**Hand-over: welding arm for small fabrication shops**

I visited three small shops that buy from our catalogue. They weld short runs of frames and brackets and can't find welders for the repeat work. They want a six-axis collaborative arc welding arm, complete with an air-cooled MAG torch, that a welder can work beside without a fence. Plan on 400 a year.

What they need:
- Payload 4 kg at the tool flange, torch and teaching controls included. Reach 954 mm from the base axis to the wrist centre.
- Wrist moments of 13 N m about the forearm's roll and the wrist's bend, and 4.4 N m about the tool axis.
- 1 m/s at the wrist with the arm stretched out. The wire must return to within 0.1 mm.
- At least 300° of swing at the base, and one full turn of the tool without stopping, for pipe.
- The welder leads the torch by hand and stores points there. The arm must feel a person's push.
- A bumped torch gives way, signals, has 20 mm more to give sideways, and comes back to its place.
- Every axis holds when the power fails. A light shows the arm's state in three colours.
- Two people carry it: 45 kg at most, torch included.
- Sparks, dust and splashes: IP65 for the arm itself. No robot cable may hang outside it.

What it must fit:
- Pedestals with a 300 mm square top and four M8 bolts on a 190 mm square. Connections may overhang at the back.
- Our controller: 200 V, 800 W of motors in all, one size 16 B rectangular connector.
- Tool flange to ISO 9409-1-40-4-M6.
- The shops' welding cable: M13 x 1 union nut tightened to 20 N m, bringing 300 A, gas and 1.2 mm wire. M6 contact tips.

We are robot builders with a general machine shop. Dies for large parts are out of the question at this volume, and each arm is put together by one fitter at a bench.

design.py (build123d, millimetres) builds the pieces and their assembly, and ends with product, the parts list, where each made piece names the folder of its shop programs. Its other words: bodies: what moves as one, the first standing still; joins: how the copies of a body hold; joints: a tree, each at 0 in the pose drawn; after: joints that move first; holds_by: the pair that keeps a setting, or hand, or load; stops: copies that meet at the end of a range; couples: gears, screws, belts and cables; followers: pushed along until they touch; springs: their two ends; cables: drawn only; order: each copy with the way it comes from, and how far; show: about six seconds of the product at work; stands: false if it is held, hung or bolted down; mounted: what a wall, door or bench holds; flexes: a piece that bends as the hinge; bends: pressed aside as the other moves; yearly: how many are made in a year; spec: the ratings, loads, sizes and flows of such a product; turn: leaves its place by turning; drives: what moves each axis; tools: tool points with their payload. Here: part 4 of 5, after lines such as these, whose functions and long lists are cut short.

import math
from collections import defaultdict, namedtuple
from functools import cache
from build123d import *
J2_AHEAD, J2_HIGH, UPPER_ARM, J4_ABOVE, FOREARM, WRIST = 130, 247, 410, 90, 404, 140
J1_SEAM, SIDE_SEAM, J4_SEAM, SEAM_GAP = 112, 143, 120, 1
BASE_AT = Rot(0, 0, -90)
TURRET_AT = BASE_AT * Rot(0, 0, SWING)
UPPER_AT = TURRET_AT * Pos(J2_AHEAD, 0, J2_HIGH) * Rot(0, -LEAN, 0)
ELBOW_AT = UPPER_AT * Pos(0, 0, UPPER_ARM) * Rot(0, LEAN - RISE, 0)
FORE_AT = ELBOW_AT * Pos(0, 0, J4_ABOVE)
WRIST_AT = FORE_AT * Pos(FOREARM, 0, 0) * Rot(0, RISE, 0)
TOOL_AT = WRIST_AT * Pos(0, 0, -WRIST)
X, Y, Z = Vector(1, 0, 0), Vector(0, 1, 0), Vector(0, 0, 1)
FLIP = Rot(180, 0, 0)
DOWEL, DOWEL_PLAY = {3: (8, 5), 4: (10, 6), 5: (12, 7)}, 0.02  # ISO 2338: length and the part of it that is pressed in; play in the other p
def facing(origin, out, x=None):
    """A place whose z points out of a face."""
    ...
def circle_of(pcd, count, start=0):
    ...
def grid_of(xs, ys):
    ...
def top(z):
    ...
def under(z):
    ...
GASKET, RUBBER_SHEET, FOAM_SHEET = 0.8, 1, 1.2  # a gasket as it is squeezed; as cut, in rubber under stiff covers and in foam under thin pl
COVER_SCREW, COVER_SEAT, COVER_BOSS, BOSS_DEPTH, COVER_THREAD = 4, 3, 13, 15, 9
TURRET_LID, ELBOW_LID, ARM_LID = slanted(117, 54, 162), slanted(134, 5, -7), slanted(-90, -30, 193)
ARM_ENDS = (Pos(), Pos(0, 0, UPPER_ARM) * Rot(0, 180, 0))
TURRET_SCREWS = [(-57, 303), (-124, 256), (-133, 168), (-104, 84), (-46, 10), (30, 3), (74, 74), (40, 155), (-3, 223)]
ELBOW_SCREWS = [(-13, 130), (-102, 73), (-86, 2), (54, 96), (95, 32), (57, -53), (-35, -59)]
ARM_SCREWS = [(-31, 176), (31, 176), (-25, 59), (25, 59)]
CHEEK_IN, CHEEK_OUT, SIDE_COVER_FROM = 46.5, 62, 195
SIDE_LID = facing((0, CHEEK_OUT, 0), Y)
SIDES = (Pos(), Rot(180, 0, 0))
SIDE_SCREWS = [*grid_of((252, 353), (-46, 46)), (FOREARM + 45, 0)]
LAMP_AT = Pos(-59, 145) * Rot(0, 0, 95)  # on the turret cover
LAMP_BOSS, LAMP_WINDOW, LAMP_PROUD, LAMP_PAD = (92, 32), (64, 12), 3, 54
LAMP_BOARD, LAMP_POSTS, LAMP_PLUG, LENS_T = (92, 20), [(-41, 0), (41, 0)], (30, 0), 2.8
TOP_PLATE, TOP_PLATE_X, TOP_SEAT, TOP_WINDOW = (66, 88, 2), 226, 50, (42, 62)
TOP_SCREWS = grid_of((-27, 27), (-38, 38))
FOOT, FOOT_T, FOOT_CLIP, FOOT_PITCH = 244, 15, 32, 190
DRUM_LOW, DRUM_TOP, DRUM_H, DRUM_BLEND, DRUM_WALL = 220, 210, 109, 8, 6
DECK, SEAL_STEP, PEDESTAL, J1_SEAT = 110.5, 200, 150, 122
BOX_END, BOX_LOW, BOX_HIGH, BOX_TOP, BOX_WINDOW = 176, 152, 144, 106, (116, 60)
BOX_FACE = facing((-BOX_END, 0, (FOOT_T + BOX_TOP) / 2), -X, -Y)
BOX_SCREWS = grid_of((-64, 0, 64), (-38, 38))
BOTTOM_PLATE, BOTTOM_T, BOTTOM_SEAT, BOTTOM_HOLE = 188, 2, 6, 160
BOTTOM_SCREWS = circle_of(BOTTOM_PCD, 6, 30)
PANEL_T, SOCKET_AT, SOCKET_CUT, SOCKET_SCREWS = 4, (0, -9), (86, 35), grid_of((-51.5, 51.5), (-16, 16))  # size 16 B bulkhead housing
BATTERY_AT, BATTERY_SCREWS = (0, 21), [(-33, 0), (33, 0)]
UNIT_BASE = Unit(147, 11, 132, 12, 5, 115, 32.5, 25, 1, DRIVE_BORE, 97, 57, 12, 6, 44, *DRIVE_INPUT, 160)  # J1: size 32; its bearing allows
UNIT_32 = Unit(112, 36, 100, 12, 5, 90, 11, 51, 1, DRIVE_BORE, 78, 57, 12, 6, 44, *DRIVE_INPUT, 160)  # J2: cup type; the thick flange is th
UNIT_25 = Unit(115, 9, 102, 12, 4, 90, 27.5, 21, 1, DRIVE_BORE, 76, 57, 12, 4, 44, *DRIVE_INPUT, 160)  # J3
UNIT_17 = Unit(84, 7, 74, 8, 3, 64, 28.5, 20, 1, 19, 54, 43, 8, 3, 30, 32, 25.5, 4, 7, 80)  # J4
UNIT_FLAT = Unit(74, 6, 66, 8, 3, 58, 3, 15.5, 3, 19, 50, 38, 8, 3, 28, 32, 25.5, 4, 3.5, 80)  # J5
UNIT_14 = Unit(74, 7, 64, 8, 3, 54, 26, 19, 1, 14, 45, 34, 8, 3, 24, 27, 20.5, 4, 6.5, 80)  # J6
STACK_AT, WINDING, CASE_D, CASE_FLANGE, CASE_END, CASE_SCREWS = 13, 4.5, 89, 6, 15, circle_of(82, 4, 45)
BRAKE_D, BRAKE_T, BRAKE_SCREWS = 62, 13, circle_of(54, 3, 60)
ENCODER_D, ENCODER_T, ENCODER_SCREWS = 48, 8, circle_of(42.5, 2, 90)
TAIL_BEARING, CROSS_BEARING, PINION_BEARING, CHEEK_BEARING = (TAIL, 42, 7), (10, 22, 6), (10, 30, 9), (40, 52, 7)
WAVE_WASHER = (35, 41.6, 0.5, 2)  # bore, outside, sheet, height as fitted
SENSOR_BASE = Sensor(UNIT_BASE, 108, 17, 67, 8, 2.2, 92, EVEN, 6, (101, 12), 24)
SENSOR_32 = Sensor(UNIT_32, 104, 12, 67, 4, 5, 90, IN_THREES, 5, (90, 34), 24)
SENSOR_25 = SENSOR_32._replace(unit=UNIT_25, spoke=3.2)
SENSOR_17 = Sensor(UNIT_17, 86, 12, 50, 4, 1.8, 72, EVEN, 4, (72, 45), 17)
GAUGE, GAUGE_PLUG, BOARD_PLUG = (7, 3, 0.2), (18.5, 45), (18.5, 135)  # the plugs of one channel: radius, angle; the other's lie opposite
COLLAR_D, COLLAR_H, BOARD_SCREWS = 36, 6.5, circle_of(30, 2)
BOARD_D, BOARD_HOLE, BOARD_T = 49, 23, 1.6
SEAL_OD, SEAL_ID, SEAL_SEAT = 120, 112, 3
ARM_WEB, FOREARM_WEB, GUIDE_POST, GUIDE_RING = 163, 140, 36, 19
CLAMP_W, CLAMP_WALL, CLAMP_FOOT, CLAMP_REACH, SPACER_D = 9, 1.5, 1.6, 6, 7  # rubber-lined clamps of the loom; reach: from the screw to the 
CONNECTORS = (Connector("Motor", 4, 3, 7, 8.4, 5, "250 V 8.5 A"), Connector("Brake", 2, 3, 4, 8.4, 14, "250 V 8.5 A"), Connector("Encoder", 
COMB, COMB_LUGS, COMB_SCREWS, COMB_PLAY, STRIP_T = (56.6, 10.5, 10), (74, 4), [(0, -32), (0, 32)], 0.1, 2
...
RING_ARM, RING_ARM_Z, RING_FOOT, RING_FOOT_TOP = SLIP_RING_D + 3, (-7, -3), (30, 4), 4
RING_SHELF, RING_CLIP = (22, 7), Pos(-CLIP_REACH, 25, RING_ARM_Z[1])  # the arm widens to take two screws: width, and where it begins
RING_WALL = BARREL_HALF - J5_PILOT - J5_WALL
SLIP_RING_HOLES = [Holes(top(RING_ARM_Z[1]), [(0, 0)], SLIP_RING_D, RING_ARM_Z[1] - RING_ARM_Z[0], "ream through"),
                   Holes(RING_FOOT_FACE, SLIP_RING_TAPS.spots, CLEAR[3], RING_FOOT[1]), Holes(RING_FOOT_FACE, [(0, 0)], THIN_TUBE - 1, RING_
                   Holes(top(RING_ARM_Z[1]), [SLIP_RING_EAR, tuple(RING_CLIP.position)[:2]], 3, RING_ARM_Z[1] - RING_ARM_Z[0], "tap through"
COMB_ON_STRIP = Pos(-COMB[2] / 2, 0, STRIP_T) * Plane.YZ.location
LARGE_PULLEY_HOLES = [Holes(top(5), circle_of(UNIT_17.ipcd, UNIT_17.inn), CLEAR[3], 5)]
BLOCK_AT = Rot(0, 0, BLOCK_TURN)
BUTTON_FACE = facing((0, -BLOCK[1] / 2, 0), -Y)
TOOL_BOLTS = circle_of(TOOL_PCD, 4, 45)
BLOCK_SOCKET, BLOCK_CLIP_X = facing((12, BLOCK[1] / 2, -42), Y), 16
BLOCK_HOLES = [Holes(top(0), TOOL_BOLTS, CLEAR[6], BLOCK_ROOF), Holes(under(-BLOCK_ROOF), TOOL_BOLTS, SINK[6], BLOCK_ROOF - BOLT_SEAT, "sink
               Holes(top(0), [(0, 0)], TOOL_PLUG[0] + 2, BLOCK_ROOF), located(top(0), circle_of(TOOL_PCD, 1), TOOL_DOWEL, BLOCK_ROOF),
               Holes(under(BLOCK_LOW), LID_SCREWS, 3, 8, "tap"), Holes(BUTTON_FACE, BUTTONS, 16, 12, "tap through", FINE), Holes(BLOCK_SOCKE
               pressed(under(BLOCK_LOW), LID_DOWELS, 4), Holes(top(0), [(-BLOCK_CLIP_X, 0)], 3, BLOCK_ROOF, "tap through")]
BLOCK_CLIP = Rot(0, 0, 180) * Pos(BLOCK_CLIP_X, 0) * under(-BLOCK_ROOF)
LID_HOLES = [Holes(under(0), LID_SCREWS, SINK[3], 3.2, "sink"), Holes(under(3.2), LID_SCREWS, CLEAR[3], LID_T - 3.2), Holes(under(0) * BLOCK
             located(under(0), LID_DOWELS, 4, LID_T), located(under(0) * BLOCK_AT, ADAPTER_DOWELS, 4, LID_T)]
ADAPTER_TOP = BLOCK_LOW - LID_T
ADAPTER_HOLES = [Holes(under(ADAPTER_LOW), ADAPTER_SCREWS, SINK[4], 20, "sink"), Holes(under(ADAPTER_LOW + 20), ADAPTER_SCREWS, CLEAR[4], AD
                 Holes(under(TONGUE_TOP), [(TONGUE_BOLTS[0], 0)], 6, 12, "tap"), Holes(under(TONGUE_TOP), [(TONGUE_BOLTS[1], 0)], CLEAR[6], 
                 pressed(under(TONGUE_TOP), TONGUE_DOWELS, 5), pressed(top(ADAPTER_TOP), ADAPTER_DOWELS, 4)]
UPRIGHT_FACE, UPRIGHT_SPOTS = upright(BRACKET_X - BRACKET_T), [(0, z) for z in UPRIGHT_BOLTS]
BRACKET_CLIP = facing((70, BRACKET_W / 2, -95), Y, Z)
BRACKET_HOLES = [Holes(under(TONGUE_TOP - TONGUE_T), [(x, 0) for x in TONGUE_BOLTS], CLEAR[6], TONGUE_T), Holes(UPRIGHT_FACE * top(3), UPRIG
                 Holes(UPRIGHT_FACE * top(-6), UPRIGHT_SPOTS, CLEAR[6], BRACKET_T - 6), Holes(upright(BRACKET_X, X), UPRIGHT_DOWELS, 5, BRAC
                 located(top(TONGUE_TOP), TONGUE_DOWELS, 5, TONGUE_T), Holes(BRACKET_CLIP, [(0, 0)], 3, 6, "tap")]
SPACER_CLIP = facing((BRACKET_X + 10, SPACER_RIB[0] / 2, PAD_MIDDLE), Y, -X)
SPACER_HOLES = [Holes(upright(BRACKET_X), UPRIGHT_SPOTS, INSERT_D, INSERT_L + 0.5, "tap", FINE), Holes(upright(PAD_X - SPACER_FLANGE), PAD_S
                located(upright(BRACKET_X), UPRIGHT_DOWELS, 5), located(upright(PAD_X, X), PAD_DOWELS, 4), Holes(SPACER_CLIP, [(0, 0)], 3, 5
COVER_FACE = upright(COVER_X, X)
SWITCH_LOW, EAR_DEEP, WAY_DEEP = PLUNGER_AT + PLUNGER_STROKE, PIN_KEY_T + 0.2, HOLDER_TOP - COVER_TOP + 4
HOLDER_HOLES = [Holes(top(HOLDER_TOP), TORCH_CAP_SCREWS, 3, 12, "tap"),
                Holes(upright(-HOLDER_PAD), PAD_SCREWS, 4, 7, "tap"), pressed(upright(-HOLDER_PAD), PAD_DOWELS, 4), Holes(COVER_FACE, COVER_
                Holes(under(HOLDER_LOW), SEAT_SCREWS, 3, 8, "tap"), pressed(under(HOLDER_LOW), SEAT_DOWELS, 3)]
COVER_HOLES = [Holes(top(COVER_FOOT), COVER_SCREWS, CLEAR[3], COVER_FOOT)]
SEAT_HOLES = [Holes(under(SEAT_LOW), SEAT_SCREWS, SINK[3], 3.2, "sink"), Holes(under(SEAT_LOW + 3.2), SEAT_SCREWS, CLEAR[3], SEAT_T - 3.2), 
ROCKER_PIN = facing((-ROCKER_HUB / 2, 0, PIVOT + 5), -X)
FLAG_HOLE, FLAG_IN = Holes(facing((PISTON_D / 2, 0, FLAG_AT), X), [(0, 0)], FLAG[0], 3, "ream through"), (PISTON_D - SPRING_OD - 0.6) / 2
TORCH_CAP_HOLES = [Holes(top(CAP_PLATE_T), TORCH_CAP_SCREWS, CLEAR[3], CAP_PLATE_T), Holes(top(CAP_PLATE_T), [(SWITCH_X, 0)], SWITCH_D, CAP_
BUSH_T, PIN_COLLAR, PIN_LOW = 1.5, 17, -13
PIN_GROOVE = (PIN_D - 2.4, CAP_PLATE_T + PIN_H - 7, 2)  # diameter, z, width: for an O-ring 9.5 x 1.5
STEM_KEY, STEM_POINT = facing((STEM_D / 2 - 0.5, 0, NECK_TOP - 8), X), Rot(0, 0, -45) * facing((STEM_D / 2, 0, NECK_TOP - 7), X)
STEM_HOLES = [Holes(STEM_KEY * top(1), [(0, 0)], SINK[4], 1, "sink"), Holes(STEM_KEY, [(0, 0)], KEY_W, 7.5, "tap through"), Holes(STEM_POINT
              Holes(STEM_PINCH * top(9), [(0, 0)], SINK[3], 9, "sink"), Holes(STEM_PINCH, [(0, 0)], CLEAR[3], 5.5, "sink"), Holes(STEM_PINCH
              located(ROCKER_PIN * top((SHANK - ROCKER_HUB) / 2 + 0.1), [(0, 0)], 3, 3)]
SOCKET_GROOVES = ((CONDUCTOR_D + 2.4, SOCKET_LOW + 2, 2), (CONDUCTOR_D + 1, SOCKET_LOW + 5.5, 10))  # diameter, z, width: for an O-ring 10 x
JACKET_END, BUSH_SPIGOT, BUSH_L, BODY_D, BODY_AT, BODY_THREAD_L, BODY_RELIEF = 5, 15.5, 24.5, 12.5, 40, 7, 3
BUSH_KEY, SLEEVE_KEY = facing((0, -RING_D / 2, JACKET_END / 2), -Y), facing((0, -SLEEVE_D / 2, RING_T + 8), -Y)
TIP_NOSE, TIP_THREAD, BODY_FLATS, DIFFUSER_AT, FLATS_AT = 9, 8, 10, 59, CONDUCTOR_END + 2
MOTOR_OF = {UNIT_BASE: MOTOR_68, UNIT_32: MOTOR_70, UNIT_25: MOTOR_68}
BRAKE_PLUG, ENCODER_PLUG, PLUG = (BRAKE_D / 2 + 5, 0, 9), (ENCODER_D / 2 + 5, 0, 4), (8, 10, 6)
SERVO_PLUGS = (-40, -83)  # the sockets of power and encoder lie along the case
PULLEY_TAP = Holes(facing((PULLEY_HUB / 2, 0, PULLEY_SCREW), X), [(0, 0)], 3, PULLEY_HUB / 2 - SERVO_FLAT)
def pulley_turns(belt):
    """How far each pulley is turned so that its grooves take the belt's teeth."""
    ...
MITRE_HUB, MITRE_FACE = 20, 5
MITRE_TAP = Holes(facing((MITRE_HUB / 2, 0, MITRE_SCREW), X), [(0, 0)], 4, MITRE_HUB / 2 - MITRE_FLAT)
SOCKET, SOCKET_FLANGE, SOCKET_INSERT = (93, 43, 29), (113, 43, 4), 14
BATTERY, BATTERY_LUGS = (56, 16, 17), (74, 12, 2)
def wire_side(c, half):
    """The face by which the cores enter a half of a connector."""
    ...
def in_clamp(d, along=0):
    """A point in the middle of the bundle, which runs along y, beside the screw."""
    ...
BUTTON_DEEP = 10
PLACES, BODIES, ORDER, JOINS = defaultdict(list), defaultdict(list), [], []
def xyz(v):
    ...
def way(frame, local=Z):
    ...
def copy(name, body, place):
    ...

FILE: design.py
def put(steps, what, direction=None, travel=40, **how):
    what = what if isinstance(what, list) else [what]
    steps.append({"put": what, **({"from": xyz(direction), "travel": travel} if direction else {}), **how})
    return what[0]


def fit(steps, name, body, place, local=Z, travel=40):
    """One more copy, which comes along an axis of its own; the first of a group needs no way."""
    return put(steps, copy(name, body, place), way(place, local) if steps else None, travel)


def bench(steps, name, group, direction, travel):
    ORDER.append({"group": name, "steps": group})
    put(steps, "@" + name, direction, travel)


def screws(steps, body, name, face, spots, deep=6):
    travel = float(name.split("x")[-1]) + deep
    return put(steps, [copy(name, body, face * Pos(x, y)) for x, y in spots], way(face), travel)


def through(steps, body, name, frame, h, deep=6):
    """Screws whose heads bear on the face of a set of holes."""
    return screws(steps, body, name, frame * h.face, h.spots, deep)


def join(first, second, kind):
    JOINS.append([first, second, kind])


def bearing(steps, name, inner, outer, place, local=Z, travel=40):
    rings = [copy(name + " inner ring", inner, place), copy(name + " outer ring", outer, place)]
    put(steps, rings, way(place, local), travel)
    return rings


def dowels(steps, body, frame, h, host, deep=None):
    """Dowels that are pressed into a set of holes, and stand out of their face."""
    length, deep = DOWEL[h.d][0], deep or DOWEL[h.d][1]
    for x, y in h.spots:
        join(fit(steps, f"Dowel {h.d}x{length}", body, frame * h.face * Pos(x, y, -deep), travel=length), host, "press")


def reducer(steps, name, unit, bodies, places):
    """Housing, output and input of one unit. Its dowels are fast in the pieces that it meets, so nothing is pressed through its bearing."""
    parts = [copy(f"{name} {part}", body, place) for part, body, place in zip(("housing", "output", "input"), bodies, places)]
    put(steps, parts)
    return parts


def flange_screws(steps, body, unit, place, length):
    screws(steps, body, f"Screw M{unit.m}x{length}", place * top(unit.ft), circle_of(unit.pcd, unit.n))


UNIT_PARTS, MOTOR_PARTS, BELTS = {}, {}, {}


def direct_drive(steps, joint, name, unit, fixed, moving, at, output, bolt):
    """Reducer, motor, brake and encoder are built up on the bench and slid into their seat as one."""
    drive, case, m, rotor, rear = [], [], MOTOR_OF[unit], f"{joint} rotor", at * under(-unit.depth)
    UNIT_PARTS[joint] = reducer(drive, name, unit, (fixed, moving, rotor), (at, output, at))
    shaft = fit(drive, f"Rotor shaft {m.od}", rotor, rear, travel=20)
    through(drive, rotor, "Screw M3x8", rear, rotor_holes(m)[1], m.stack + 40)
    magnets = fit(drive, f"Motor {m.od} rotor", rotor, rear * top(STACK_AT), travel=65)
    housing = fit(case, f"Motor housing {m.od}", fixed, rear)
    stator = put(case, [copy(f"Motor {m.od} {part}", fixed, rear * top(STACK_AT)) for part in ("stator", "windings")], way(rear, -Z), 50)
    bench(drive, f"{joint} stator", case, way(rear), 80)
    screws(drive, fixed, "Screw M3x12", rear * top(CASE_FLANGE), CASE_SCREWS)
    inner, outer = bearing(drive, "Tail bearing", rotor, fixed, rear * top(tail_race(m)))
    end = rear * top(case_length(m))
    fit(drive, "Wave washer", fixed, end * top(-WAVE_WASHER[3]), travel=30)
    brake = [copy("Brake body", fixed, end), copy("Brake disc", rotor, end)]
    put(drive, brake, way(rear), 30)
    screws(drive, fixed, "Screw M3x20", end * top(BRAKE_T), BRAKE_SCREWS)
    encoder = [copy("Encoder reader", fixed, end * top(BRAKE_T)), copy("Encoder ring", rotor, end * top(BRAKE_T))]
    put(drive, encoder, way(rear), 20)
    screws(drive, fixed, "Screw M2.5x12", end * top(BRAKE_T + ENCODER_T), ENCODER_SCREWS)
    bench(steps, f"{joint} drive", drive, way(at), 150)
    flange_screws(steps, fixed, unit, at, bolt)
    # The flat drives the brake's hub and the encoder's ring; a weak retaining compound, which lets go at a service, keeps them from sliding. The brake's disc floats on its hub
    for pair in ((magnets, shaft, "glue"), (stator, housing, "glue"), (inner, shaft, "press"), (encoder[1], shaft, "glue"), (brake[1], shaft, "glue")):
        join(*pair)
    MOTOR_PARTS[joint] = [stator, magnets]


def sensor(steps, s, name, body, at):
    """The sensor gets its two dowels and then its gauges, and is bolted into the link that it drives."""
    gauged = []
    disc = fit(gauged, name, body, at)
    for pin in (hub_pin(s), sensor_holes(s)[5]):
        dowels(gauged, body, at, pin, disc)
    for place in gauge_places(s):
        join(put(gauged, copy("Strain gauge", body, at * place), way(at), 15), disc, "glue")
    bench(steps, f"gauged {disc}", gauged, way(at, -Z), 70)
    through(steps, body, f"Screw M{s.m}x{s.thick // 4 * 4}", at, sensor_holes(s)[3])
    return disc


def close_joint(steps, s, name, body, at, disc, length, deep=15):
    """Screws into the reducer's output, the cable tube and the sensor's board."""
    through(steps, body, f"Screw M{s.unit.om}x{s.thick + 8}", at, sensor_holes(s)[0], deep)
    join(fit(steps, name, body, at * top(collar_top(s) - 0.5 - length), travel=length + deep), disc, "glue")
    fit(steps, "Sensor board", body, at * top(collar_top(s)), travel=deep)
    screws(steps, body, "Button screw M3x6", at * top(collar_top(s) + BOARD_T), BOARD_SCREWS, deep)


def small_pulley(steps, body, place):
    pulley = fit(steps, "Small pulley", body, place, travel=20)
    fit(steps, "Set screw M3x4", body, place * PULLEY_TAP.face, travel=8)
    return pulley


def belt_motor(steps, joint, fixed, at, belt, driven, local):
    """A servo motor on its slotted plate, and its belt."""
    motor, rotor, turn = [], f"{joint} rotor", Rot(0, 0, pulley_turns(belt)[0])
    MOTOR_PARTS[joint] = [copy("Servo motor case", fixed, at * Rot(0, 0, 0 if local == Z else 180)), copy("Servo motor shaft", rotor, at * turn)]
    put(motor, MOTOR_PARTS[joint])
    fit(motor, "Motor plate", fixed, at, travel=25)
    screws(motor, fixed, "Screw M4x10", at * under(-SERVO_FLANGE), [(x, -y) for x, y in SERVO_SCREWS])
    pulley = small_pulley(motor, rotor, at * turn)
    bench(steps, f"{joint} motor", motor, way(at, local), 130)
    screws(steps, fixed, "Screw M4x10", at * (top(PLATE[2]) if local == Z else FLIP), PLATE_SCREWS)
    BELTS[joint] = [pulley, driven, put(steps, copy(f"{joint} belt", fixed, at), in_place="wound")]  # the endless belt is looped on while the plate is slid in


def driven_at(at, belt):
    """The place of a belt's driven pulley, in the plane of the motor's face."""
    return at * Pos(centres(belt), 0) * Rot(0, 0, pulley_turns(belt)[1])


def large_pulley(steps, body, place):
    pulley = fit(steps, "Large pulley", body, place, travel=15)
    through(steps, body, "Screw M3x10", place, LARGE_PULLEY_HOLES[0])
    return pulley


def socket_place(face, c, side):
    return face * Pos(0, side * c.at, STRIP_T)


def comb(steps, body, face, sides, screwed=COMB_SCREWS):
    """The sockets of one or two motors, with the loom's plugs in them; a clamp's screw may stand for one of the comb's."""
    group = []
    fit(group, "Socket comb", body, face * COMB_ON_STRIP)
    put(group, [copy(f"{c.name} {half}", body, socket_place(face, c, side)) for side in sides for c in CONNECTORS for half in ("socket", "plug")], way(face, -Z), 15)
    fit(group, "Comb strip", body, face, -Z, 10)
    bench(steps, f"{body} sockets", group, way(face), 30)
    screws(steps, body, "Screw M4x14", face * top(STRIP_T + COMB_LUGS[1]), screwed)


def clamp(steps, body, face, turn, spacer, screw):
    """A link's clamp, which squeezes the loom, on a spacer of that length."""
    GRIPS[body] = place = face * Rot(0, 0, turn) * top(spacer)
    if spacer:
        fit(steps, f"Clamp spacer {spacer}", body, face, travel=10)
    fit(steps, f"Cable clamp {CLAMP_D[body]}", body, place, travel=20)
    screws(steps, body, f"Screw M4x{screw}", place * top(CLAMP_FOOT), [(0, 0)])


def on_lug(face, k):
    return face * Pos(*COMB_SCREWS[k], STRIP_T + COMB_LUGS[1])


def clip(steps, body, face):
    fit(steps, "Lead clip", body, face, travel=8)
    fit(steps, "Button screw M3x6", body, face * top(CLIP_T), travel=10)


def nano_pair(steps, body, face, travel, out=None):
    """A connector of the tool lead, with its clip; gives the place where its halves meet, z toward the plug. out: the rest of its way, through a window."""
    pair, at = [], face * facing((CLIP_REACH, -1.5, CLIP_HIGH), Y)
    holder = fit(pair, "Lead clip", body, face)
    halves = [copy(f"Lead {half}", body, at) for half in ("plug", "socket")]
    put(pair, halves, way(at), 15)
    join(holder, halves[0], "clamp")
    bench(steps, f"{body} connector", pair, way(face), travel)
    fit(steps, "Button screw M3x6", body, face * top(CLIP_T), travel=travel)
    if out:
        steps[-2:] = [{"put": step["put"], "path": [xyz(way(face) * travel), xyz(out)]} for step in steps[-2:]]
    return at


def earth(steps, body, face):
    """A ring terminal on bare metal, under a screw of its own."""
    fit(steps, "Earth lug", body, face, travel=10)
    fit(steps, "Earth screw M4x8", body, face * top(LUG[2]), travel=14)


def lid(steps, name, body, face, spots, shell=None, screw="Cover screw M4x12"):
    """A cover on its gasket."""
    fit(steps, f"{name} gasket", body, face, travel=70)
    if shell:
        bench(steps, f"{name} cover", shell, way(face), 70)
    else:
        fit(steps, f"{name} cover", body, face * top(GASKET), travel=70)
    screws(steps, body, screw, face * top(GASKET + COVER_SEAT), spots)


def mitre_gear(steps, body, place):
    gear = fit(steps, "Mitre gear", body, place, -Z, 25)
    fit(steps, "Set screw M4x5", body, place * MITRE_TAP.face * top(MITRE_FLAT + 5 - MITRE_HUB / 2), travel=8)
    return gear


ROBOT, GRIPS = [], {}
CLAMP_D = {"base": 16, "turret": 16, "upper arm": 14, "elbow": 14, "forearm": 11}  # each is closer than its bundle

# ---------------------------------------------------------------- base and J1
fit(ROBOT, "Base", "base", BASE_AT)
J1_UNIT, J1_SENSOR = BASE_AT * J1_FACE, TURRET_AT * top(TURRET_WEB - SENSOR_BASE.thick)
clamp(ROBOT, "base", BASE_AT * BASE_CLAMP.face, 0, 60, 70)
earth(ROBOT, "base", BASE_AT * BASE_EARTH.face)
dowels(ROBOT, "base", BASE_AT, BASE_PIN, "Base-1")
direct_drive(ROBOT, "J1", "Base reducer", UNIT_BASE, "base", "turret", J1_UNIT, TURRET_AT * top(J1_SEAT), 20)
join(fit(ROBOT, "Base seal", "base", BASE_AT * top(DRUM_H)), "Base-1", "glue")
turret = []
fit(turret, "Turret", "turret", TURRET_AT)
J1_DISC = sensor(turret, SENSOR_BASE, "Base sensor", "turret", J1_SENSOR)
bench(ROBOT, "turret", turret, Z, 50)
close_joint(ROBOT, SENSOR_BASE, "Base tube", "turret", J1_SENSOR, J1_DISC, J1_TUBE[2])
comb(ROBOT, "turret", TURRET_AT * TURRET_COMB, (-1,), COMB_SCREWS[:1])
clamp(ROBOT, "turret", on_lug(TURRET_AT * TURRET_COMB, 1), 80, 0, 16)
earth(ROBOT, "turret", TURRET_AT * TURRET_EARTH.face)

# ---------------------------------------------------------------- J2, upper arm and J3
J2_UNIT = TURRET_AT * J2_BOLTS
J2_SENSOR, J3_SENSOR = (UPPER_AT * end * facing((0, SENSOR_32.thick - ARM_WEB, 0), -Y) for end in ARM_ENDS)
dowels(ROBOT, "turret", TURRET_AT, J2_PIN, "Turret-1")
direct_drive(ROBOT, "J2", "Reducer 32", UNIT_32, "turret", "upper arm", J2_UNIT, J2_SENSOR * top(-UNIT_32.outz), 45)
arm = []
fit(arm, "Upper arm", "upper arm", UPPER_AT)
J2_DISC, J3_DISC = sensor(arm, SENSOR_32, "Torque sensor 32", "upper arm", J2_SENSOR), sensor(arm, SENSOR_25, "Torque sensor 25", "upper arm", J3_SENSOR)
for end in ARM_ENDS:
    join(fit(arm, "Face seal", "upper arm", UPPER_AT * end * ARM_FACE * top(-SEAL_SEAT), travel=15), "Upper arm-1", "glue")
bench(ROBOT, "upper arm", arm, way(J2_UNIT), 60)
close_joint(ROBOT, SENSOR_32, "Cable tube 32", "upper arm", J2_SENSOR, J2_DISC, J2_TUBE[2])
earth(ROBOT, "upper arm", UPPER_AT * ARM_EARTH.face)

elbow = []
fit(elbow, "Elbow housing", "elbow", ELBOW_AT)
for pin in ELBOW_PINS:
    dowels(elbow, "elbow", ELBOW_AT, pin, "Elbow housing-1")
J3_UNIT = ELBOW_AT * J3_BOLTS
direct_drive(elbow, "J3", "Reducer 25", UNIT_25, "elbow", "upper arm", J3_UNIT, J3_SENSOR * top(-UNIT_25.outz), 16)
J4_UNIT, J4_SENSOR = ELBOW_AT * J4_BOLTS, FORE_AT * facing((FOREARM_WEB - SENSOR_17.thick, 0, 0), X)
J4_PULLEY = driven_at(ELBOW_AT * J4_MOTOR, J4_BELT) * under(BELT_PLANE + 5)
j4 = []
UNIT_PARTS["J4"] = reducer(j4, "Reducer 17", UNIT_17, ("elbow", "forearm", "J4 input"), (J4_UNIT, J4_SENSOR * top(-UNIT_17.outz), J4_PULLEY * under(-UNIT_17.depth - UNIT_17.reach)))
J4_DRIVEN = large_pulley(j4, "J4 input", J4_PULLEY)
bench(elbow, "J4 reducer", j4, way(J4_UNIT), 70)
flange_screws(elbow, "elbow", UNIT_17, J4_UNIT, 12)
belt_motor(elbow, "J4", "elbow", ELBOW_AT * J4_MOTOR, J4_BELT, J4_DRIVEN, -Z)
comb(elbow, "elbow", ELBOW_AT * ELBOW_COMB, (-1, 1), COMB_SCREWS[1:])
clamp(elbow, "elbow", on_lug(ELBOW_AT * ELBOW_COMB, 0), 120, 45, 60)
earth(elbow, "elbow", ELBOW_AT * ELBOW_EARTH.face)
bench(ROBOT, "elbow", elbow, way(J3_UNIT, -Z), 60)
close_joint(ROBOT, SENSOR_25, "Cable tube 25", "upper arm", J3_SENSOR, J3_DISC, J3_TUBE[2])
ARM_POSTS = [UPPER_AT * end * CLAMP_TAP.face * Pos(*CLAMP_TAP.spots[0]) * under(-ARM_WEB_T) for end in ARM_ENDS]
clamp(ROBOT, "upper arm", ARM_POSTS[0], -17, 30, 40)
fit(ROBOT, "Cable guide", "upper arm", ARM_POSTS[1], travel=12)  # it does not grip, so that the twist of J3 spreads along the arm
ARM_CLIP_AT = UPPER_AT * ARM_CLIP.face * Pos(*ARM_CLIP.spots[0]) * under(-ARM_WEB_T) * Rot(0, 0, 180)
clip(ROBOT, "upper arm", ARM_CLIP_AT)

# ---------------------------------------------------------------- forearm and wrist
forearm = []
fit(forearm, "Forearm", "forearm", FORE_AT)
J4_DISC = sensor(forearm, SENSOR_17, "Torque sensor 17", "forearm", J4_SENSOR)
join(fit(forearm, "Face seal", "forearm", FORE_AT * ROOT_FACE * top(-SEAL_SEAT), travel=15), "Forearm-1", "glue")
bench(ROBOT, "forearm", forearm, way(J4_UNIT), 40)
close_joint(ROBOT, SENSOR_17, "Cable tube 17", "forearm", J4_SENSOR, J4_DISC, J4_TUBE[2], FOREARM - J4_SEAM)
join(fit(ROBOT, "End cap", "forearm", FORE_AT * THROAT_AT, travel=40), "Forearm-1", "press")

wrist = []
fit(wrist, "Wrist body", "wrist", WRIST_AT)
dowels(wrist, "wrist", WRIST_AT, WRIST_PINS[0], "Wrist body-1", J5_PIN_IN)
bench(ROBOT, "wrist body", wrist, way(FORE_AT, X), 110)
J5_UNIT, J5_PULLEY = FORE_AT * facing((FOREARM, J5_SEAT, 0), -Y), driven_at(FORE_AT * J5_MOTOR, J5_BELT) * top(BELT_PLANE - 5)
j5 = []
UNIT_PARTS["J5"] = reducer(j5, "Flat reducer", UNIT_FLAT, ("forearm", "wrist", "J5 input"), (J5_UNIT, WRIST_AT * facing((0, J5_SEAT, 0), -Y), J5_PULLEY * under(-UNIT_FLAT.depth - UNIT_FLAT.reach)))
dowels(ROBOT, "forearm", FORE_AT, J5_PIN, "Forearm-1")
bench(ROBOT, "J5 reducer", j5, way(J5_UNIT, -Z), 70)
screws(ROBOT, "forearm", "Screw M3x12", J5_UNIT * FLIP, circle_of(UNIT_FLAT.pcd, UNIT_FLAT.n))
screws(ROBOT, "wrist", "Screw M3x12", WRIST_AT * J5_FACE * under(-J5_PILOT - J5_WALL), WRIST_HOLES[0].spots, 2 * CHEEK_OUT)
join(fit(ROBOT, "Lead tube J5", "wrist", WRIST_AT * J5_FACE * top(-J5_PILOT - J5_WALL), travel=J5_TUBE[2] + 5), "Wrist body-1", "glue")
J5_DRIVEN = large_pulley(ROBOT, "J5 input", J5_PULLEY)

CROSS_PULLEY = driven_at(FORE_AT * J6_MOTOR, J6_BELT)
CROSS, CARTRIDGE_AT, J6_UNIT = CROSS_PULLEY * top(-CHEEK_OUT), WRIST_AT * CROSS_FACE * top(-BARREL_HALF), WRIST_AT * J6_FACE
MESH = way(CROSS, X).get_signed_angle(way(J6_UNIT), way(CROSS))  # from the cross gear's first gap to where the teeth meet
PINION = WRIST_AT * FLIP * Rot(0, 0, 90 + MESH + 180 / MITRE_TEETH)
j6, cartridge = [], []
FLANGE_AT = J6_UNIT * Rot(0, 0, -BLOCK_TURN)
UNIT_PARTS["J6"] = reducer(j6, "Reducer 14", UNIT_14, ("wrist", "flange", "J6 input"), (J6_UNIT, FLANGE_AT * Rot(0, 0, 180 - 180 / UNIT_14.on), PINION * top(NOSE_END)))
fit(j6, "Pinion shaft", "J6 input", PINION, -Z, 15)
screws(j6, "J6 input", "Screw M3x8", PINION * under(J6_INPUT - 4), PINION_HOLES[0].spots)
join(bearing(j6, "Pinion bearing", "J6 input", "wrist", PINION * top(MITRE_BACK), -Z)[1], "Wrist body-1", "glue")  # a weak retaining compound, which lets go at a service
MITRES = [mitre_gear(j6, "J6 input", PINION)]
dowels(ROBOT, "wrist", WRIST_AT, WRIST_PINS[1], "Wrist body-1")
bench(ROBOT, "J6 reducer", j6, way(J6_UNIT), 100)
bright_ring = []
fit(bright_ring, "Bright ring", "wrist", J6_UNIT)
join(fit(bright_ring, "Flange seal", "wrist", J6_UNIT * top(RING_L - 6 - J6_SEAL[2]), -Z), "Bright ring-1", "press")
bench(ROBOT, "bright ring", bright_ring, way(J6_UNIT), 30)
through(ROBOT, "wrist", "Screw M3x35", J6_UNIT, BRIGHT_RING_HOLES[1])
flange = []
fit(flange, "Tool flange", "flange", FLANGE_AT)
dowels(flange, "flange", FLANGE_AT, FLANGE_PIN, "Tool flange-1")
join(fit(flange, "Flange dowel", "flange", TOOL_AT * BLOCK_AT * Pos(TOOL_PCD / 2, 0, -6.5), -Z, 15), "Tool flange-1", "press")
join(fit(flange, "Lead tube J6", "flange", WRIST_AT * under(J6_TUBE_TOP), -Z, 15), "Tool flange-1", "glue")
bench(ROBOT, "tool flange", flange, way(J6_UNIT), J6_TUBE[2] + 15)

through(ROBOT, "flange", "Screw M3x12", FLANGE_AT, TOOL_FLANGE_HOLES[1])
put(ROBOT, copy("Slip ring holder", "wrist", WRIST_AT), path=[xyz(way(WRIST_AT) * 5.5), xyz(way(WRIST_AT, -Y) * 130)])
through(ROBOT, "wrist", "Screw M3x10", WRIST_AT, SLIP_RING_HOLES[1], 2 * CHEEK_OUT)
# The capsule goes in through the wrist's window, its lead down the tube and out through the gland. Flange and tube slide off over that lead's plug.
put(ROBOT, [copy("Slip ring body", "wrist", WRIST_AT), copy("Slip ring rotor", "flange", WRIST_AT)], way(WRIST_AT), 60)
screws(ROBOT, "wrist", "Button screw M3x6", WRIST_AT * top(RING_ARM_Z[1] + CLIP_T), [SLIP_RING_EAR], 40)
WRIST_NANO = nano_pair(ROBOT, "wrist", WRIST_AT * RING_CLIP, 15, way(WRIST_AT, (20, -12, 40)))
fit(ROBOT, "Cable gland", "flange", FLANGE_AT * TOOL_FLANGE_HOLES[4].face, travel=12)

fit(cartridge, "Bevel cartridge", "wrist", CARTRIDGE_AT)
for z, side in ((MITRE_BACK, -Z), (CROSS_END - CROSS_BEARING[2], Z)):
    join(bearing(cartridge, "Cross bearing", "cross shaft", "wrist", CARTRIDGE_AT * top(z), side, 15)[1], "Bevel cartridge-1", "press")
fit(cartridge, "Cross shaft", "cross shaft", CROSS, travel=60)
MITRES.append(mitre_gear(cartridge, "cross shaft", CROSS))
bench(ROBOT, "bevel cartridge", cartridge, way(CROSS), 70)
through(ROBOT, "wrist", "Screw M3x12", CARTRIDGE_AT, CARTRIDGE_HOLES[0])
CAP_AT = FORE_AT * J6_CHEEK * top(-CHEEK_OUT)
join(bearing(ROBOT, "Cheek bearing", "wrist", "forearm", CAP_AT * top(CHEEK_BEARING_AT))[0], "Bevel cartridge-1", "press")
join(fit(ROBOT, "Bearing cap", "forearm", CAP_AT), "Cheek bearing outer ring-1", "glue")  # likewise
through(ROBOT, "forearm", "Screw M3x10", CAP_AT, BEARING_CAP_HOLES[0])
J6_DRIVEN = small_pulley(ROBOT, "cross shaft", CROSS_PULLEY)
belt_motor(ROBOT, "J5", "forearm", FORE_AT * J5_MOTOR, J5_BELT, J5_DRIVEN, Z)
belt_motor(ROBOT, "J6", "forearm", FORE_AT * J6_MOTOR, J6_BELT, J6_DRIVEN, Z)
GUARD_AT = FORE_AT * J5_CHEEK * top(GUARD_HIGH)
put(ROBOT, [copy("Guard spacer", "forearm", GUARD_AT * Pos(x, y, -GUARD_HIGH)) for x, y in GUARD_POSTS], way(GUARD_AT), 20)
fit(ROBOT, "Belt guard", "forearm", GUARD_AT, travel=15)
put(ROBOT, [copy("Nut M3", "forearm", GUARD_AT * Pos(x, y, GUARD_T)) for x, y in GUARD_POSTS], way(GUARD_AT), 10)  # with thread lock, like the spacers
clamp(ROBOT, "forearm", FORE_AT * FOREARM_CLAMP.face, 0, 0, 10)
comb(ROBOT, "forearm", FORE_AT * FOREARM_COMB, (-1, 1))
FOREARM_NANO = nano_pair(ROBOT, "forearm", FORE_AT * SIDE_LID * Pos(*FOREARM_CLIP.spots[0]) * Rot(0, 0, 90), 12)
earth(ROBOT, "forearm", FORE_AT * FOREARM_EARTH.face)

# ---------------------------------------------------------------- plates and covers
PANEL_AT, panel = BASE_AT * BOX_FACE * top(GASKET), []
fit(panel, "Connector plate", "base", PANEL_AT)
fit(panel, "Bulkhead socket", "base", PANEL_AT * Pos(*SOCKET_AT, PANEL_T), travel=25)
screws(panel, "base", "Screw M4x8", PANEL_AT * Pos(*SOCKET_AT, PANEL_T + SOCKET_FLANGE[2]), SOCKET_SCREWS)
fit(panel, "Encoder battery", "base", PANEL_AT * Pos(*BATTERY_AT) * FLIP, travel=20)
screws(panel, "base", "Button screw M3x6", PANEL_AT * Pos(*BATTERY_AT) * under(-BATTERY_LUGS[2]), BATTERY_SCREWS)
fit(ROBOT, "Connector gasket", "base", BASE_AT * BOX_FACE, travel=15)
bench(ROBOT, "connector plate", panel, way(PANEL_AT), 30)
screws(ROBOT, "base", "Cover screw M4x12", PANEL_AT * top(PANEL_T), BOX_SCREWS)
BOTTOM_AT = BASE_AT * under(BOTTOM_SEAT)
fit(ROBOT, "Bottom gasket", "base", BOTTOM_AT, travel=15)
fit(ROBOT, "Bottom plate", "base", BOTTOM_AT * top(GASKET), travel=15)
screws(ROBOT, "base", "Button screw M4x8", BOTTOM_AT * top(GASKET + BOTTOM_T), BOTTOM_SCREWS)

DOME_AT, dome = TURRET_AT * TURRET_LID * top(GASKET), []
fit(dome, "Turret cover", "turret", DOME_AT)
join(fit(dome, "Lamp lens", "turret", DOME_AT, -Z, 80), "Turret cover-1", "glue")
fit(dome, "Lamp board", "turret", DOME_AT * LAMP_AT * top(LAMP_PAD - BOARD_T), -Z, 60)
screws(dome, "turret", "Button screw M3x6", DOME_AT * LAMP_AT * under(LAMP_PAD - BOARD_T), LAMP_POSTS)
lid(ROBOT, "Turret", "turret", TURRET_AT * TURRET_LID, TURRET_SCREWS, dome, "Cover screw M4x10")
lid(ROBOT, "Elbow", "elbow", ELBOW_AT * ELBOW_LID, ELBOW_SCREWS)
for end, side in zip(ARM_ENDS, SIDES):
    lid(ROBOT, "Arm", "upper arm", UPPER_AT * end * ARM_LID, ARM_SCREWS)
    lid(ROBOT, "Forearm", "forearm", FORE_AT * side * SIDE_LID, SIDE_SCREWS)
fit(ROBOT, "Top gasket", "forearm", FORE_AT * TOP_AT, travel=15)
fit(ROBOT, "Top plate", "forearm", FORE_AT * TOP_AT * top(GASKET), travel=15)
screws(ROBOT, "forearm", "Button screw M3x8", FORE_AT * TOP_AT * top(GASKET + TOP_PLATE[2]), TOP_SCREWS)
for name in ("Wrist gasket", "Wrist plate"):
    fit(ROBOT, name, "wrist", WRIST_AT, way(radial(sum(WRIST_PLATE_ARC) / 2, 0, 0)), 50)
for angle, y in WRIST_PLATE_SCREWS:
    fit(ROBOT, "Button screw M3x8", "wrist", WRIST_AT * radial(angle, y, BARREL_D / 2), travel=9)

# ---------------------------------------------------------------- teaching block, bracket and torch
BLOCK_PLACE, TORCH_AT, NOZZLE_PLACE = TOOL_AT * BLOCK_AT, TOOL_AT * TORCH, TOOL_AT * NECK_END
block = []
fit(block, "Button block", "flange", BLOCK_PLACE)
for x, y in BUTTONS:
    put(block, [copy(f"Push button {part}", "flange", BLOCK_PLACE * BUTTON_FACE * Pos(x, y)) for part in ("body", "cap")], way(BLOCK_PLACE * BUTTON_FACE), 20)
dowels(block, "flange", BLOCK_PLACE, BLOCK_HOLES[7], "Button block-1")
for name in ("Tool socket", "Tool plug"):
    fit(block, name, "flange", BLOCK_PLACE * BLOCK_SOCKET, travel=12)
bench(ROBOT, "button block", block, -Z, 30)
screws(ROBOT, "flange", "Screw M6x12", BLOCK_PLACE * under(-BOLT_SEAT), TOOL_BOLTS, 55)
BLOCK_NANO = nano_pair(ROBOT, "flange", BLOCK_PLACE * BLOCK_CLIP, 55)
fit(ROBOT, "Block lid", "flange", BLOCK_PLACE * top(ADAPTER_TOP), -Z, 15)
through(ROBOT, "flange", "Screw M3x10", BLOCK_PLACE * top(ADAPTER_TOP), LID_HOLES[1])
adapter = []
fit(adapter, "Adapter", "flange", TOOL_AT)
for pins in ADAPTER_HOLES[4:]:
    dowels(adapter, "flange", TOOL_AT, pins, "Adapter-1")
bench(ROBOT, "adapter", adapter, -Z, 15)
through(ROBOT, "flange", "Screw M4x16", TOOL_AT, ADAPTER_HOLES[1])

torch, core, stem, rocker, piston, neck, spacer, bracket = ([] for _ in range(8))
TORCH_CAP_AT, SWITCH_PLACE = TORCH_AT * top(HOLDER_TOP), TORCH_AT * Pos(SWITCH_X, 0, SWITCH_LOW)
fit(core, "Contact socket", "torch", TORCH_AT)
join(fit(core, "Flexible conductor", "flange", TORCH_AT, travel=10), "Contact socket-1", "solder")
join(fit(core, "Power pin", "flange", TORCH_CAP_AT, travel=10), "Flexible conductor-1", "solder")
fit(core, "Contact band", "torch", TORCH_AT, -Z, 20)
fit(core, "Socket O-ring", "torch", TORCH_AT * top(SOCKET_GROOVES[0][1] + SOCKET_GROOVES[0][2] / 2), -Z, 8)
join(fit(core, "Stem liner", "torch", TORCH_AT, -Z, 32), "Contact socket-1", "glue")
fit(rocker, "Rocker", "torch", TORCH_AT)
for x, y in BALLS:
    join(fit(rocker, "Ball", "torch", TORCH_AT * Pos(x, y, PIVOT), -Z, 10), "Rocker-1", "glue")
fit(stem, "Torch stem", "torch", TORCH_AT)
fit(stem, "Seat ring", "flange", TORCH_AT, travel=30)
bench(stem, "rocker", rocker, Z, 25)
join("Rocker-1", "Torch stem-1", "press")
join(fit(stem, "Dowel 3x6", "torch", TORCH_AT * ROCKER_PIN * top(-6.1), travel=10), "Rocker-1", "press")
bench(stem, "conductor", core, -Z, 180)
join("Stem liner-1", "Torch stem-1", "glue")

fit(torch, "Torch holder", "flange", TORCH_AT)
for pins in (HOLDER_HOLES[2], HOLDER_HOLES[5]):
    dowels(torch, "flange", TORCH_AT, pins, "Torch holder-1")
bench(torch, "stem", stem, -Z, 105)
through(torch, "flange", "Screw M3x10", TORCH_AT, SEAT_HOLES[1])
fit(piston, "Shock piston", "piston", TORCH_AT)
join(fit(piston, "Dowel 3x10", "piston", TORCH_AT * FLAG_HOLE.face * top(-FLAG_IN), travel=10), "Shock piston-1", "press")
bench(torch, "piston", piston, Z, 85)
fit(torch, "Shock spring", "flange", TORCH_AT * top(SPRING_SEAT), travel=80)
fit(torch, "Pin key", "flange", TORCH_CAP_AT, travel=40)
fit(torch, "Torch cap", "flange", TORCH_CAP_AT, travel=35)
through(torch, "flange", "Screw M3x14", TORCH_CAP_AT, TORCH_CAP_HOLES[0])  # they draw the spring down
fit(torch, "Pin bush", "flange", TORCH_CAP_AT * top(CAP_PLATE_T), travel=32)
fit(torch, "Pin nut", "flange", TORCH_CAP_AT * top(CAP_PLATE_T + BUSH_T), travel=30)
fit(torch, "Pin O-ring", "flange", TORCH_CAP_AT * top(PIN_GROOVE[1] + PIN_GROOVE[2] / 2), travel=12)
put(torch, [copy("Shock switch body", "flange", SWITCH_PLACE), copy("Shock switch plunger", "plunger", SWITCH_PLACE)], Z, 36)
fit(torch, "Switch nut", "flange", TORCH_CAP_AT * Pos(SWITCH_X, 0, CAP_PLATE_T), travel=10)
fit(torch, "Holder cover", "flange", TORCH_AT * COVER_FACE, travel=15)
through(torch, "flange", "Button screw M3x8", TORCH_AT * COVER_FACE, COVER_HOLES[0])
join(fit(torch, "Boot", "flange", TORCH_AT, -Z, 105), "Torch holder-1", "press")  # stretched on

fit(neck, "Torch neck", "torch", TORCH_AT)
for name, inner in (("Neck insulation", "Torch neck-1"), ("Neck jacket", "Neck insulation-1")):  # slid on before the bend is made
    put(neck, copy(name, "torch", TORCH_AT), along=inner)
join(fit(neck, "Neck ring", "torch", TORCH_AT * top(RING_AT - RING_T), travel=70), "Neck jacket-1", "press")  # stretched on
join(fit(neck, "Neck shank", "torch", TORCH_AT, travel=62), "Neck jacket-1", "glue")
fit(neck, "Neck bush", "torch", NOZZLE_PLACE, travel=52)
fit(neck, "Set screw M3x4", "torch", NOZZLE_PLACE * BUSH_KEY, travel=8)
join(fit(neck, "Nozzle sleeve", "torch", NOZZLE_PLACE, travel=45), "Neck bush-1", "glue")
fit(neck, "Set screw M3x3", "torch", NOZZLE_PLACE * SLEEVE_KEY, travel=8)
fit(neck, "Ceramic tube", "torch", NOZZLE_PLACE * top(BUSH_L), travel=28)
fit(neck, "Tip body", "torch", NOZZLE_PLACE, travel=12)
fit(neck, "Gas diffuser", "torch", NOZZLE_PLACE * top(DIFFUSER_AT), travel=15)
fit(neck, "Contact tip", "torch", NOZZLE_PLACE * top(TIP_BODY_L), travel=15)
fit(neck, "Nozzle", "torch", NOZZLE_PLACE, travel=70)
through(torch, "torch", "Screw M4x8", TORCH_AT, STEM_HOLES[1])
bench(torch, "neck", neck, -Z, 60)
fit(torch, "Point screw", "torch", TORCH_AT * STEM_POINT * top(0.03), travel=12)
through(torch, "torch", "Screw M3x12", TORCH_AT, STEM_HOLES[4])
join("Torch stem-1", "Neck shank-1", "clamp")

fit(spacer, "Insulating spacer", "flange", TOOL_AT)
put(spacer, [copy("Thread insert", "flange", TOOL_AT * SPACER_HOLES[0].face * Pos(x, y)) for x, y in UPRIGHT_SPOTS], way(TOOL_AT, -X), 15)
clip(spacer, "flange", TOOL_AT * SPACER_CLIP)
bench(torch, "spacer", spacer, way(TOOL_AT, -X), 15)
through(torch, "flange", "Cover screw M4x12", TOOL_AT, SPACER_HOLES[1])
fit(bracket, "Angle bracket", "flange", TOOL_AT)
dowels(bracket, "flange", TOOL_AT, BRACKET_HOLES[3], "Angle bracket-1")
clip(bracket, "flange", TOOL_AT * BRACKET_CLIP)
bench(torch, "bracket", bracket, way(TOOL_AT, -X), 15)
through(torch, "flange", "Screw M6x12", TOOL_AT, BRACKET_HOLES[2])
bench(ROBOT, "torch", torch, -Z, 30)
fit(ROBOT, "Nut M6", "flange", TOOL_AT * Pos(TONGUE_BOLTS[1], 0, LUG_TOP), X, 25)
for x, name in zip(TONGUE_BOLTS, ("Screw M6x20", "Screw M6x25")):
    screws(ROBOT, "flange", name, TOOL_AT * under(TONGUE_TOP - TONGUE_T), [(x, 0)])

# ================================================================ harness
CABLES, BEND = [], 3.2  # bend radius in diameters
FRAMES = {"base": BASE_AT, "turret": TURRET_AT, "upper arm": UPPER_AT, "elbow": ELBOW_AT, "forearm": FORE_AT, "wrist": WRIST_AT, "flange": TOOL_AT}
POWER, SIGNAL, BRAKE, EARTH = "orange rubber", "grey rubber", "black rubber", "green rubber"


def on(body, *corners, frame=None):
    return [(body, ((frame or FRAMES[body]) * Pos(corner)).position) for corner in corners]


def bent(corners, radius):
    """Points and headings along straight legs, with a round bend at each corner."""
    ways = [(q - p).normalized() for (_, p), (_, q) in zip(corners, corners[1:])]
    points = [(*corners[0], ways[0])]
    for (body, p), a, b in zip(corners[1:], ways, ways[1:]):
        cut = radius * math.tan(math.radians(a.get_angle(b)) / 2)
        points += [(body, p - a * cut, a), (body, p + b * cut, b)] if cut > 0.8 else [(body, p, (a + b).normalized())]
    return [*points, (*corners[-1], ways[-1])]


def lay(d, finish, points):
    CABLES.append({"d": d, "finish": finish, "through": [[body, xyz(p), xyz(t)] for body, p, t in points]})


def cable(d, finish, corners):
    lay(d, finish, bent(corners, BEND * d))


def lead(kind, body, start, end, *corners):
    """A lead inside one link, between two places whose z it leaves along."""
    stub = [(0, 0, 0), (0, 0, BEND * kind[0] + 1)]
    cable(*kind, on(body, *stub, frame=start) + on(body, *corners) + on(body, *stub[::-1], frame=end))


def drive_leads(at, unit):
    """Where the leads of motor, brake and encoder leave a direct drive."""
    m = MOTOR_OF[unit]
    starts = (((m.od - 4.5) / 2, STACK_AT + m.stack + 2.5), (BRAKE_PLUG[0], case_length(m) + BRAKE_PLUG[2]), (ENCODER_PLUG[0], case_length(m) + BRAKE_T + ENCODER_PLUG[2]))
    return [at * under(-unit.depth) * facing((r, 0, z), X) for r, z in starts]


def servo_leads(at):
    return [at * facing((x, SERVO / 2 + 3, SERVO_PLUGS[k]), Y) for x, k in ((-2.5, 0), (3, 0), (0, 1))]


def polar(r, angle, z):
    return (*circle_of(2 * r, 1, angle)[0], z)


def lug_lead(body, tap):
    return FRAMES[body] * tap.face * facing((LUG_SLEEVE[2], 0, LUG_SLEEVE[0] / 2), X)


def motor_leads(body, face, side, starts, own, branches):
    """A motor's three leads to their sockets, and the loom's branches to the plugs in them, each by its corners."""
    for c, kind, start, trunk, first, second in zip(CONNECTORS, LEADS, starts, (POWER, POWER, SIGNAL), own, branches):
        at = socket_place(face, c, side)
        lead(kind, body, start, at * wire_side(c, "socket"), *first)
        lead(kind, body, FORKS[body, trunk], at * wire_side(c, "plug"), *second)


def sensor_leads(body, start, sensor_at, s, ways):
    """Each channel of a sensor has its own lead and plug."""
    for channel, corners in enumerate(ways):
        lead(SENSOR_LEAD, body, start, sensor_at * Pos(polar(BOARD_PLUG[0], BOARD_PLUG[1] + 180 * channel, collar_top(s) + BOARD_T)), *corners)


def gripped(body, *along):
    return on(body, *[in_clamp(CLAMP_D[body], y) for y in along], frame=GRIPS[body])


SOCKET_REAR, SOCKET_Z = SOCKET_INSERT - BOX_END - GASKET - PANEL_T, (FOOT_T + BOX_TOP) / 2 + SOCKET_AT[1]
LEADS, SENSOR_LEAD, EARTH_LEAD, TOOL_LEAD = ((3.5, POWER), (2.5, BRAKE), (3, SIGNAL)), (2.5, SIGNAL), (2, EARTH), (CLIP_LEAD, BRAKE)
CLAMP_Y, GUIDE_Y, BOW_Y = (-ARM_WEB - ARM_WEB_T - high for high in (30 + in_clamp(CLAMP_D["upper arm"])[2], GUIDE_POST, 83))
J2_MOUTH, J3_MOUTH = (-ARM_WEB + s.thick - collar_top(s) + length for s, (_, _, length) in ((SENSOR_32, J2_TUBE), (SENSOR_25, J3_TUBE)))
SLEEVE_END = CLAMP_W / 2 + 2

# The loom's middle line, from clamp to clamp: bend radius and corners. Each joint twists the whole stretch that passes it.
STRETCHES = [(25, on("base", (SOCKET_REAR, 0, SOCKET_Z), (-140, 0, SOCKET_Z)) + gripped("base", -30, 11.5) + on("base", (-32.5, 0, 15), (1, 0, 15), (1, 0, 45))
              + on("turret", (0, 0, 175), (0, 0, 224), (-11, 30, 246), (-38, 68, 179), (2, 92, 146)) + gripped("turret", 14, -SLEEVE_END)),
             (23.5, gripped("turret", -20, -48) + on("turret", (106, -5, 210), (66, 22, 245), (117, 42, 268), (J2_AHEAD, -7, J2_HIGH), (J2_AHEAD, J2_MOUTH - 5, J2_HIGH))
              + on("upper arm", (0, -ARM_WEB, 0), (0, CLAMP_Y, 0)) + gripped("upper arm", SLEEVE_END)),
             (23.5, gripped("upper arm", 8, 19) + on("upper arm", (6, BOW_Y, 118), (0, BOW_Y, UPPER_ARM - 116), (0, GUIDE_Y - 1, UPPER_ARM - 54), (0, GUIDE_Y, UPPER_ARM), (0, -ARM_WEB, UPPER_ARM))
              + on("elbow", (0, J3_MOUTH - 12, 0), (0, -27, 0)) + gripped("elbow", 14, -SLEEVE_END)),
             (22.5, gripped("elbow", -26, -48) + on("elbow", (-15, 47, 62), (-48, 7, 49), (-26, -49, 86), (28, 0, J4_ABOVE), (68, 0, J4_ABOVE))
              + on("forearm", (FOREARM_WEB, 0, 0), (179, 0, 0), (202, 33, 4), (218, 47, -10)) + gripped("forearm", 21, -SLEEVE_END))]
# A power and a signal trunk go to each of three links, and fork behind its clamp: their diameter, and their place in the bundle on each stretch.
SNUG, FORKS = 3.05, {}
TRUNKS = ((5, [(0, 2 * SNUG)]), (6, [(4.6, SNUG), (SNUG, SNUG), (SNUG, SNUG)]), (6, [(-4.6, SNUG), (-SNUG, SNUG), (-SNUG, SNUG), (0, SNUG)]))
for (d, seats), (side, finish) in grid_of(TRUNKS, ((1, POWER), (-1, SIGNAL))):
    points, across, heading = [], way(BASE_AT, Y), way(BASE_AT, X)
    for (radius, corners), (u, v) in zip(STRETCHES, seats):
        for body, p, t in bent(corners, radius):
            across, heading = across - (heading + t) * (across.dot(t) / (1 + heading.dot(t))), t
            points.append((body, p + across * u + t.cross(across) * (v * side), t))
        if (body, finish) not in FORKS:  # cores leave the trunk here
            FORKS[body, finish] = facing(points[-1][1], heading, across)
            lay(d, finish, points)
            points = points[-1:]

for y, finish in ((26, "red rubber"), (22, BRAKE)):  # battery
    cable(1.5, finish, on("base", (SOCKET_REAR + 7, y, 81), (-145, y, 81), (-145, y, 62), (SOCKET_REAR, y, 62)))
for kind, start, z in zip(LEADS, drive_leads(J1_UNIT, UNIT_BASE), (11, -2, -11)):
    lead(kind, "base", start, BASE_AT * facing((SOCKET_REAR, -32, SOCKET_Z + z), X))
motor_leads("turret", TURRET_AT * TURRET_COMB, -1, drive_leads(J2_UNIT, UNIT_32),
            [[(71, -41, 227), (52, -24, 201)], [(56, -17, 189)], [(56, -23, 206)]], [[(102, 9, 182)], [(98, 1, 184)], [(96, 48, 171)]])

motor_leads("elbow", ELBOW_AT * ELBOW_COMB, -1, drive_leads(J3_UNIT, UNIT_25),
            [[(8, -66, 45), (36, -32, 31)], [(24, -38, 43), (48, -21, 35)], [(10, -43, 39), (47, -27, 33)]], [[(43, -12, 80)], [(46, -14, 77)], [(16, -22, 76)]])
motor_leads("elbow", ELBOW_AT * ELBOW_COMB, 1, servo_leads(ELBOW_AT * J4_MOTOR * Rot(0, 0, 180)),
            [[(34, 35, 15)], [(40, 30, 14)], [(-13, 33, 9)]], [[(0, -12, 78)], [(44, 7, 76)], [(0, -10, 78)]])
motor_leads("forearm", FORE_AT * FOREARM_COMB, 1, servo_leads(FORE_AT * J5_MOTOR),
            [[(274, -12, -33)], [(269, -3, -30)], [(266, -33, -33), (276, -53, -19)]], [[], [(231, -14, -32)], [(228, -56, -20)]])
motor_leads("forearm", FORE_AT * FOREARM_COMB, -1, servo_leads(FORE_AT * J6_MOTOR),
            [[(294, -35, 35)], [(303, -36, 31)], [(303, 10, 33), (280, -56, 20)]], [[(229, -14, -21)], [(221, -25, -19)], [(221, -19, -19)]])

lead(EARTH_LEAD, "base", BASE_AT * facing((SOCKET_REAR, 36, SOCKET_Z), X), lug_lead("base", BASE_EARTH))
lead(EARTH_LEAD, "turret", FORKS["turret", POWER], lug_lead("turret", TURRET_EARTH), (85, 28, 189), (36, -24, 185))
lead(EARTH_LEAD, "upper arm", FORKS["upper arm", POWER], lug_lead("upper arm", ARM_EARTH), (28, -210, 50))
lead(EARTH_LEAD, "elbow", FORKS["elbow", POWER], lug_lead("elbow", ELBOW_EARTH), (51, 56, 41))
lead(EARTH_LEAD, "forearm", FORKS["forearm", POWER], lug_lead("forearm", FOREARM_EARTH), (230, -3, -20))
lead((2.5, BRAKE), "turret", FORKS["turret", SIGNAL], DOME_AT * LAMP_AT * Pos(*LAMP_PLUG) * under(LAMP_PAD - BOARD_T), (94, 16, 234))

ARM_FORK = ARM_CLIP_AT * facing((CLIP_REACH, 0, CLIP_HIGH), Y)
lead((CLIP_LEAD, SIGNAL), "upper arm", FORKS["upper arm", SIGNAL], ARM_FORK * FLIP, (2, -238, 67), (-31, -239, 343))
sensor_leads("turret", FORKS["turret", SIGNAL], J1_SENSOR, SENSOR_BASE, [[(88, 38, 200)], [(88, 41, 203)]])
sensor_leads("upper arm", FORKS["upper arm", SIGNAL], J2_SENSOR, SENSOR_32, [[(13, -201, 56)], [(20, -202, 54)]])
sensor_leads("upper arm", ARM_FORK, J3_SENSOR, SENSOR_25, [[(7, -179, 419)], [(-31, -179, 421)]])
sensor_leads("forearm", FORKS["forearm", SIGNAL], J4_SENSOR, SENSOR_17, [[], [(213, -5, -31)]])
for body, at, s in (("turret", J1_SENSOR, SENSOR_BASE), ("upper arm", J2_SENSOR, SENSOR_32), ("upper arm", J3_SENSOR, SENSOR_25), ("forearm", J4_SENSOR, SENSOR_17)):
    for turn, plug in ((0, 0), (90, 180), (180, 0), (270, 180)):  # three-core leads of the gauges
        x, y, z, high = s.hub / 2 + 3, s.spoke / 2 + GAUGE[2], s.thick / 2 + 1, collar_top(s) + 10 + plug / 120
        cable(1, "white rubber", on(body, (x + 0.5, y, z), (x, y + 3.6, z), (x, y + 3.6, high), frame=at * Rot(0, 0, turn))
              + on(body, polar(27, (turn + plug + GAUGE_PLUG[1]) / 2, high), *[polar(GAUGE_PLUG[0], GAUGE_PLUG[1] + plug, z) for z in (high, collar_top(s) + BOARD_T)], frame=at))

# The tool lead parts at three small connectors. Between the first two, a free coil round the axis takes the swing of J5; the slip ring takes the turns of J6.
# The coil lies between the belt guard and the side cover. It is widest with the nose swung back, and winds up as the nose swings forward.
COIL_R, COIL_PITCH, COIL_START, COIL_WRAP, COIL_HIGH = 34, 4.8, 155, 510, 19.5
COIL = [polar(COIL_R - COIL_PITCH * turn / 360, COIL_START - turn, COIL_HIGH) for turn in range(0, COIL_WRAP + 1, 30)]
lead(TOOL_LEAD, "forearm", FORKS["forearm", SIGNAL], FOREARM_NANO * top(NANO_L), (225, -6, -19), (235, 70, 21), (309, 80, 31))
cable(*TOOL_LEAD, on("forearm", (0, 0, -NANO_L), (0, 0, -NANO_L - 8), frame=FOREARM_NANO)
      + on("forearm", (-45, -27.5, COIL_HIGH), *COIL, polar(21, COIL_START - COIL_WRAP - 45, 22), (0, 0, 22.2), frame=FORE_AT * J5_CHEEK)
      + on("wrist", (0, 60, 0), (0, RING_WALL, 0)) + on("wrist", (0, 0, NANO_L), frame=WRIST_NANO))
cable(1.5, BRAKE, on("wrist", (0, 0, -NANO_L), (0, 0, -NANO_L - 5.5), frame=WRIST_NANO) + on("wrist", (0, 10.5, 18), (0, 0, 18), (0, 0, SLIP_RING_Z[1])))
lead((2.5, BRAKE), "flange", TOOL_AT * under(WRIST + SLIP_RING_SHOULDER - SLIP_RING_STUB), BLOCK_NANO * top(NANO_L), (0, 0, -42), (-26, 9, -42))
BLOCK_FORK = BLOCK_NANO * under(-NANO_L)
for (u, w), (step, finish) in grid_of(BUTTONS, ((0.5, "red rubber"), (-0.5, BRAKE))):
    lead((1.2, finish), "flange", BLOCK_FORK * Pos(-step, -step), BLOCK_PLACE * BUTTON_FACE * Pos(u + step, w + step) * under(-BUTTON_DEEP))
lead((1.5, BRAKE), "flange", BLOCK_FORK, BLOCK_PLACE * BLOCK_SOCKET * under(-TOOL_SOCKET_IN), (-11, -19, -15))
cable(2.8, BRAKE, on("flange", (0, 0, TOOL_PLUG[1]), (0, 0, TOOL_PLUG[1] + 14), frame=BLOCK_PLACE * BLOCK_SOCKET) + on("flange", (12, 56, -88))  # shock switch, clipped behind the bracket
      + on("flange", (CLIP_REACH, -14, CLIP_HIGH), (CLIP_REACH, 9, CLIP_HIGH), frame=TOOL_AT * BRACKET_CLIP) + on("flange", (CLIP_REACH, 42, CLIP_HIGH), (CLIP_REACH, -16, CLIP_HIGH), frame=TOOL_AT * SPACER_CLIP)
      + on("flange", (154, 38, -140), (162, 21, -82), (TORCH_X + SWITCH_X, 0, -82), (TORCH_X + SWITCH_X, 0, SWITCH_LOW + SWITCH_L)))

# ================================================================ the product
PAINT = "#e6eef2 paint"
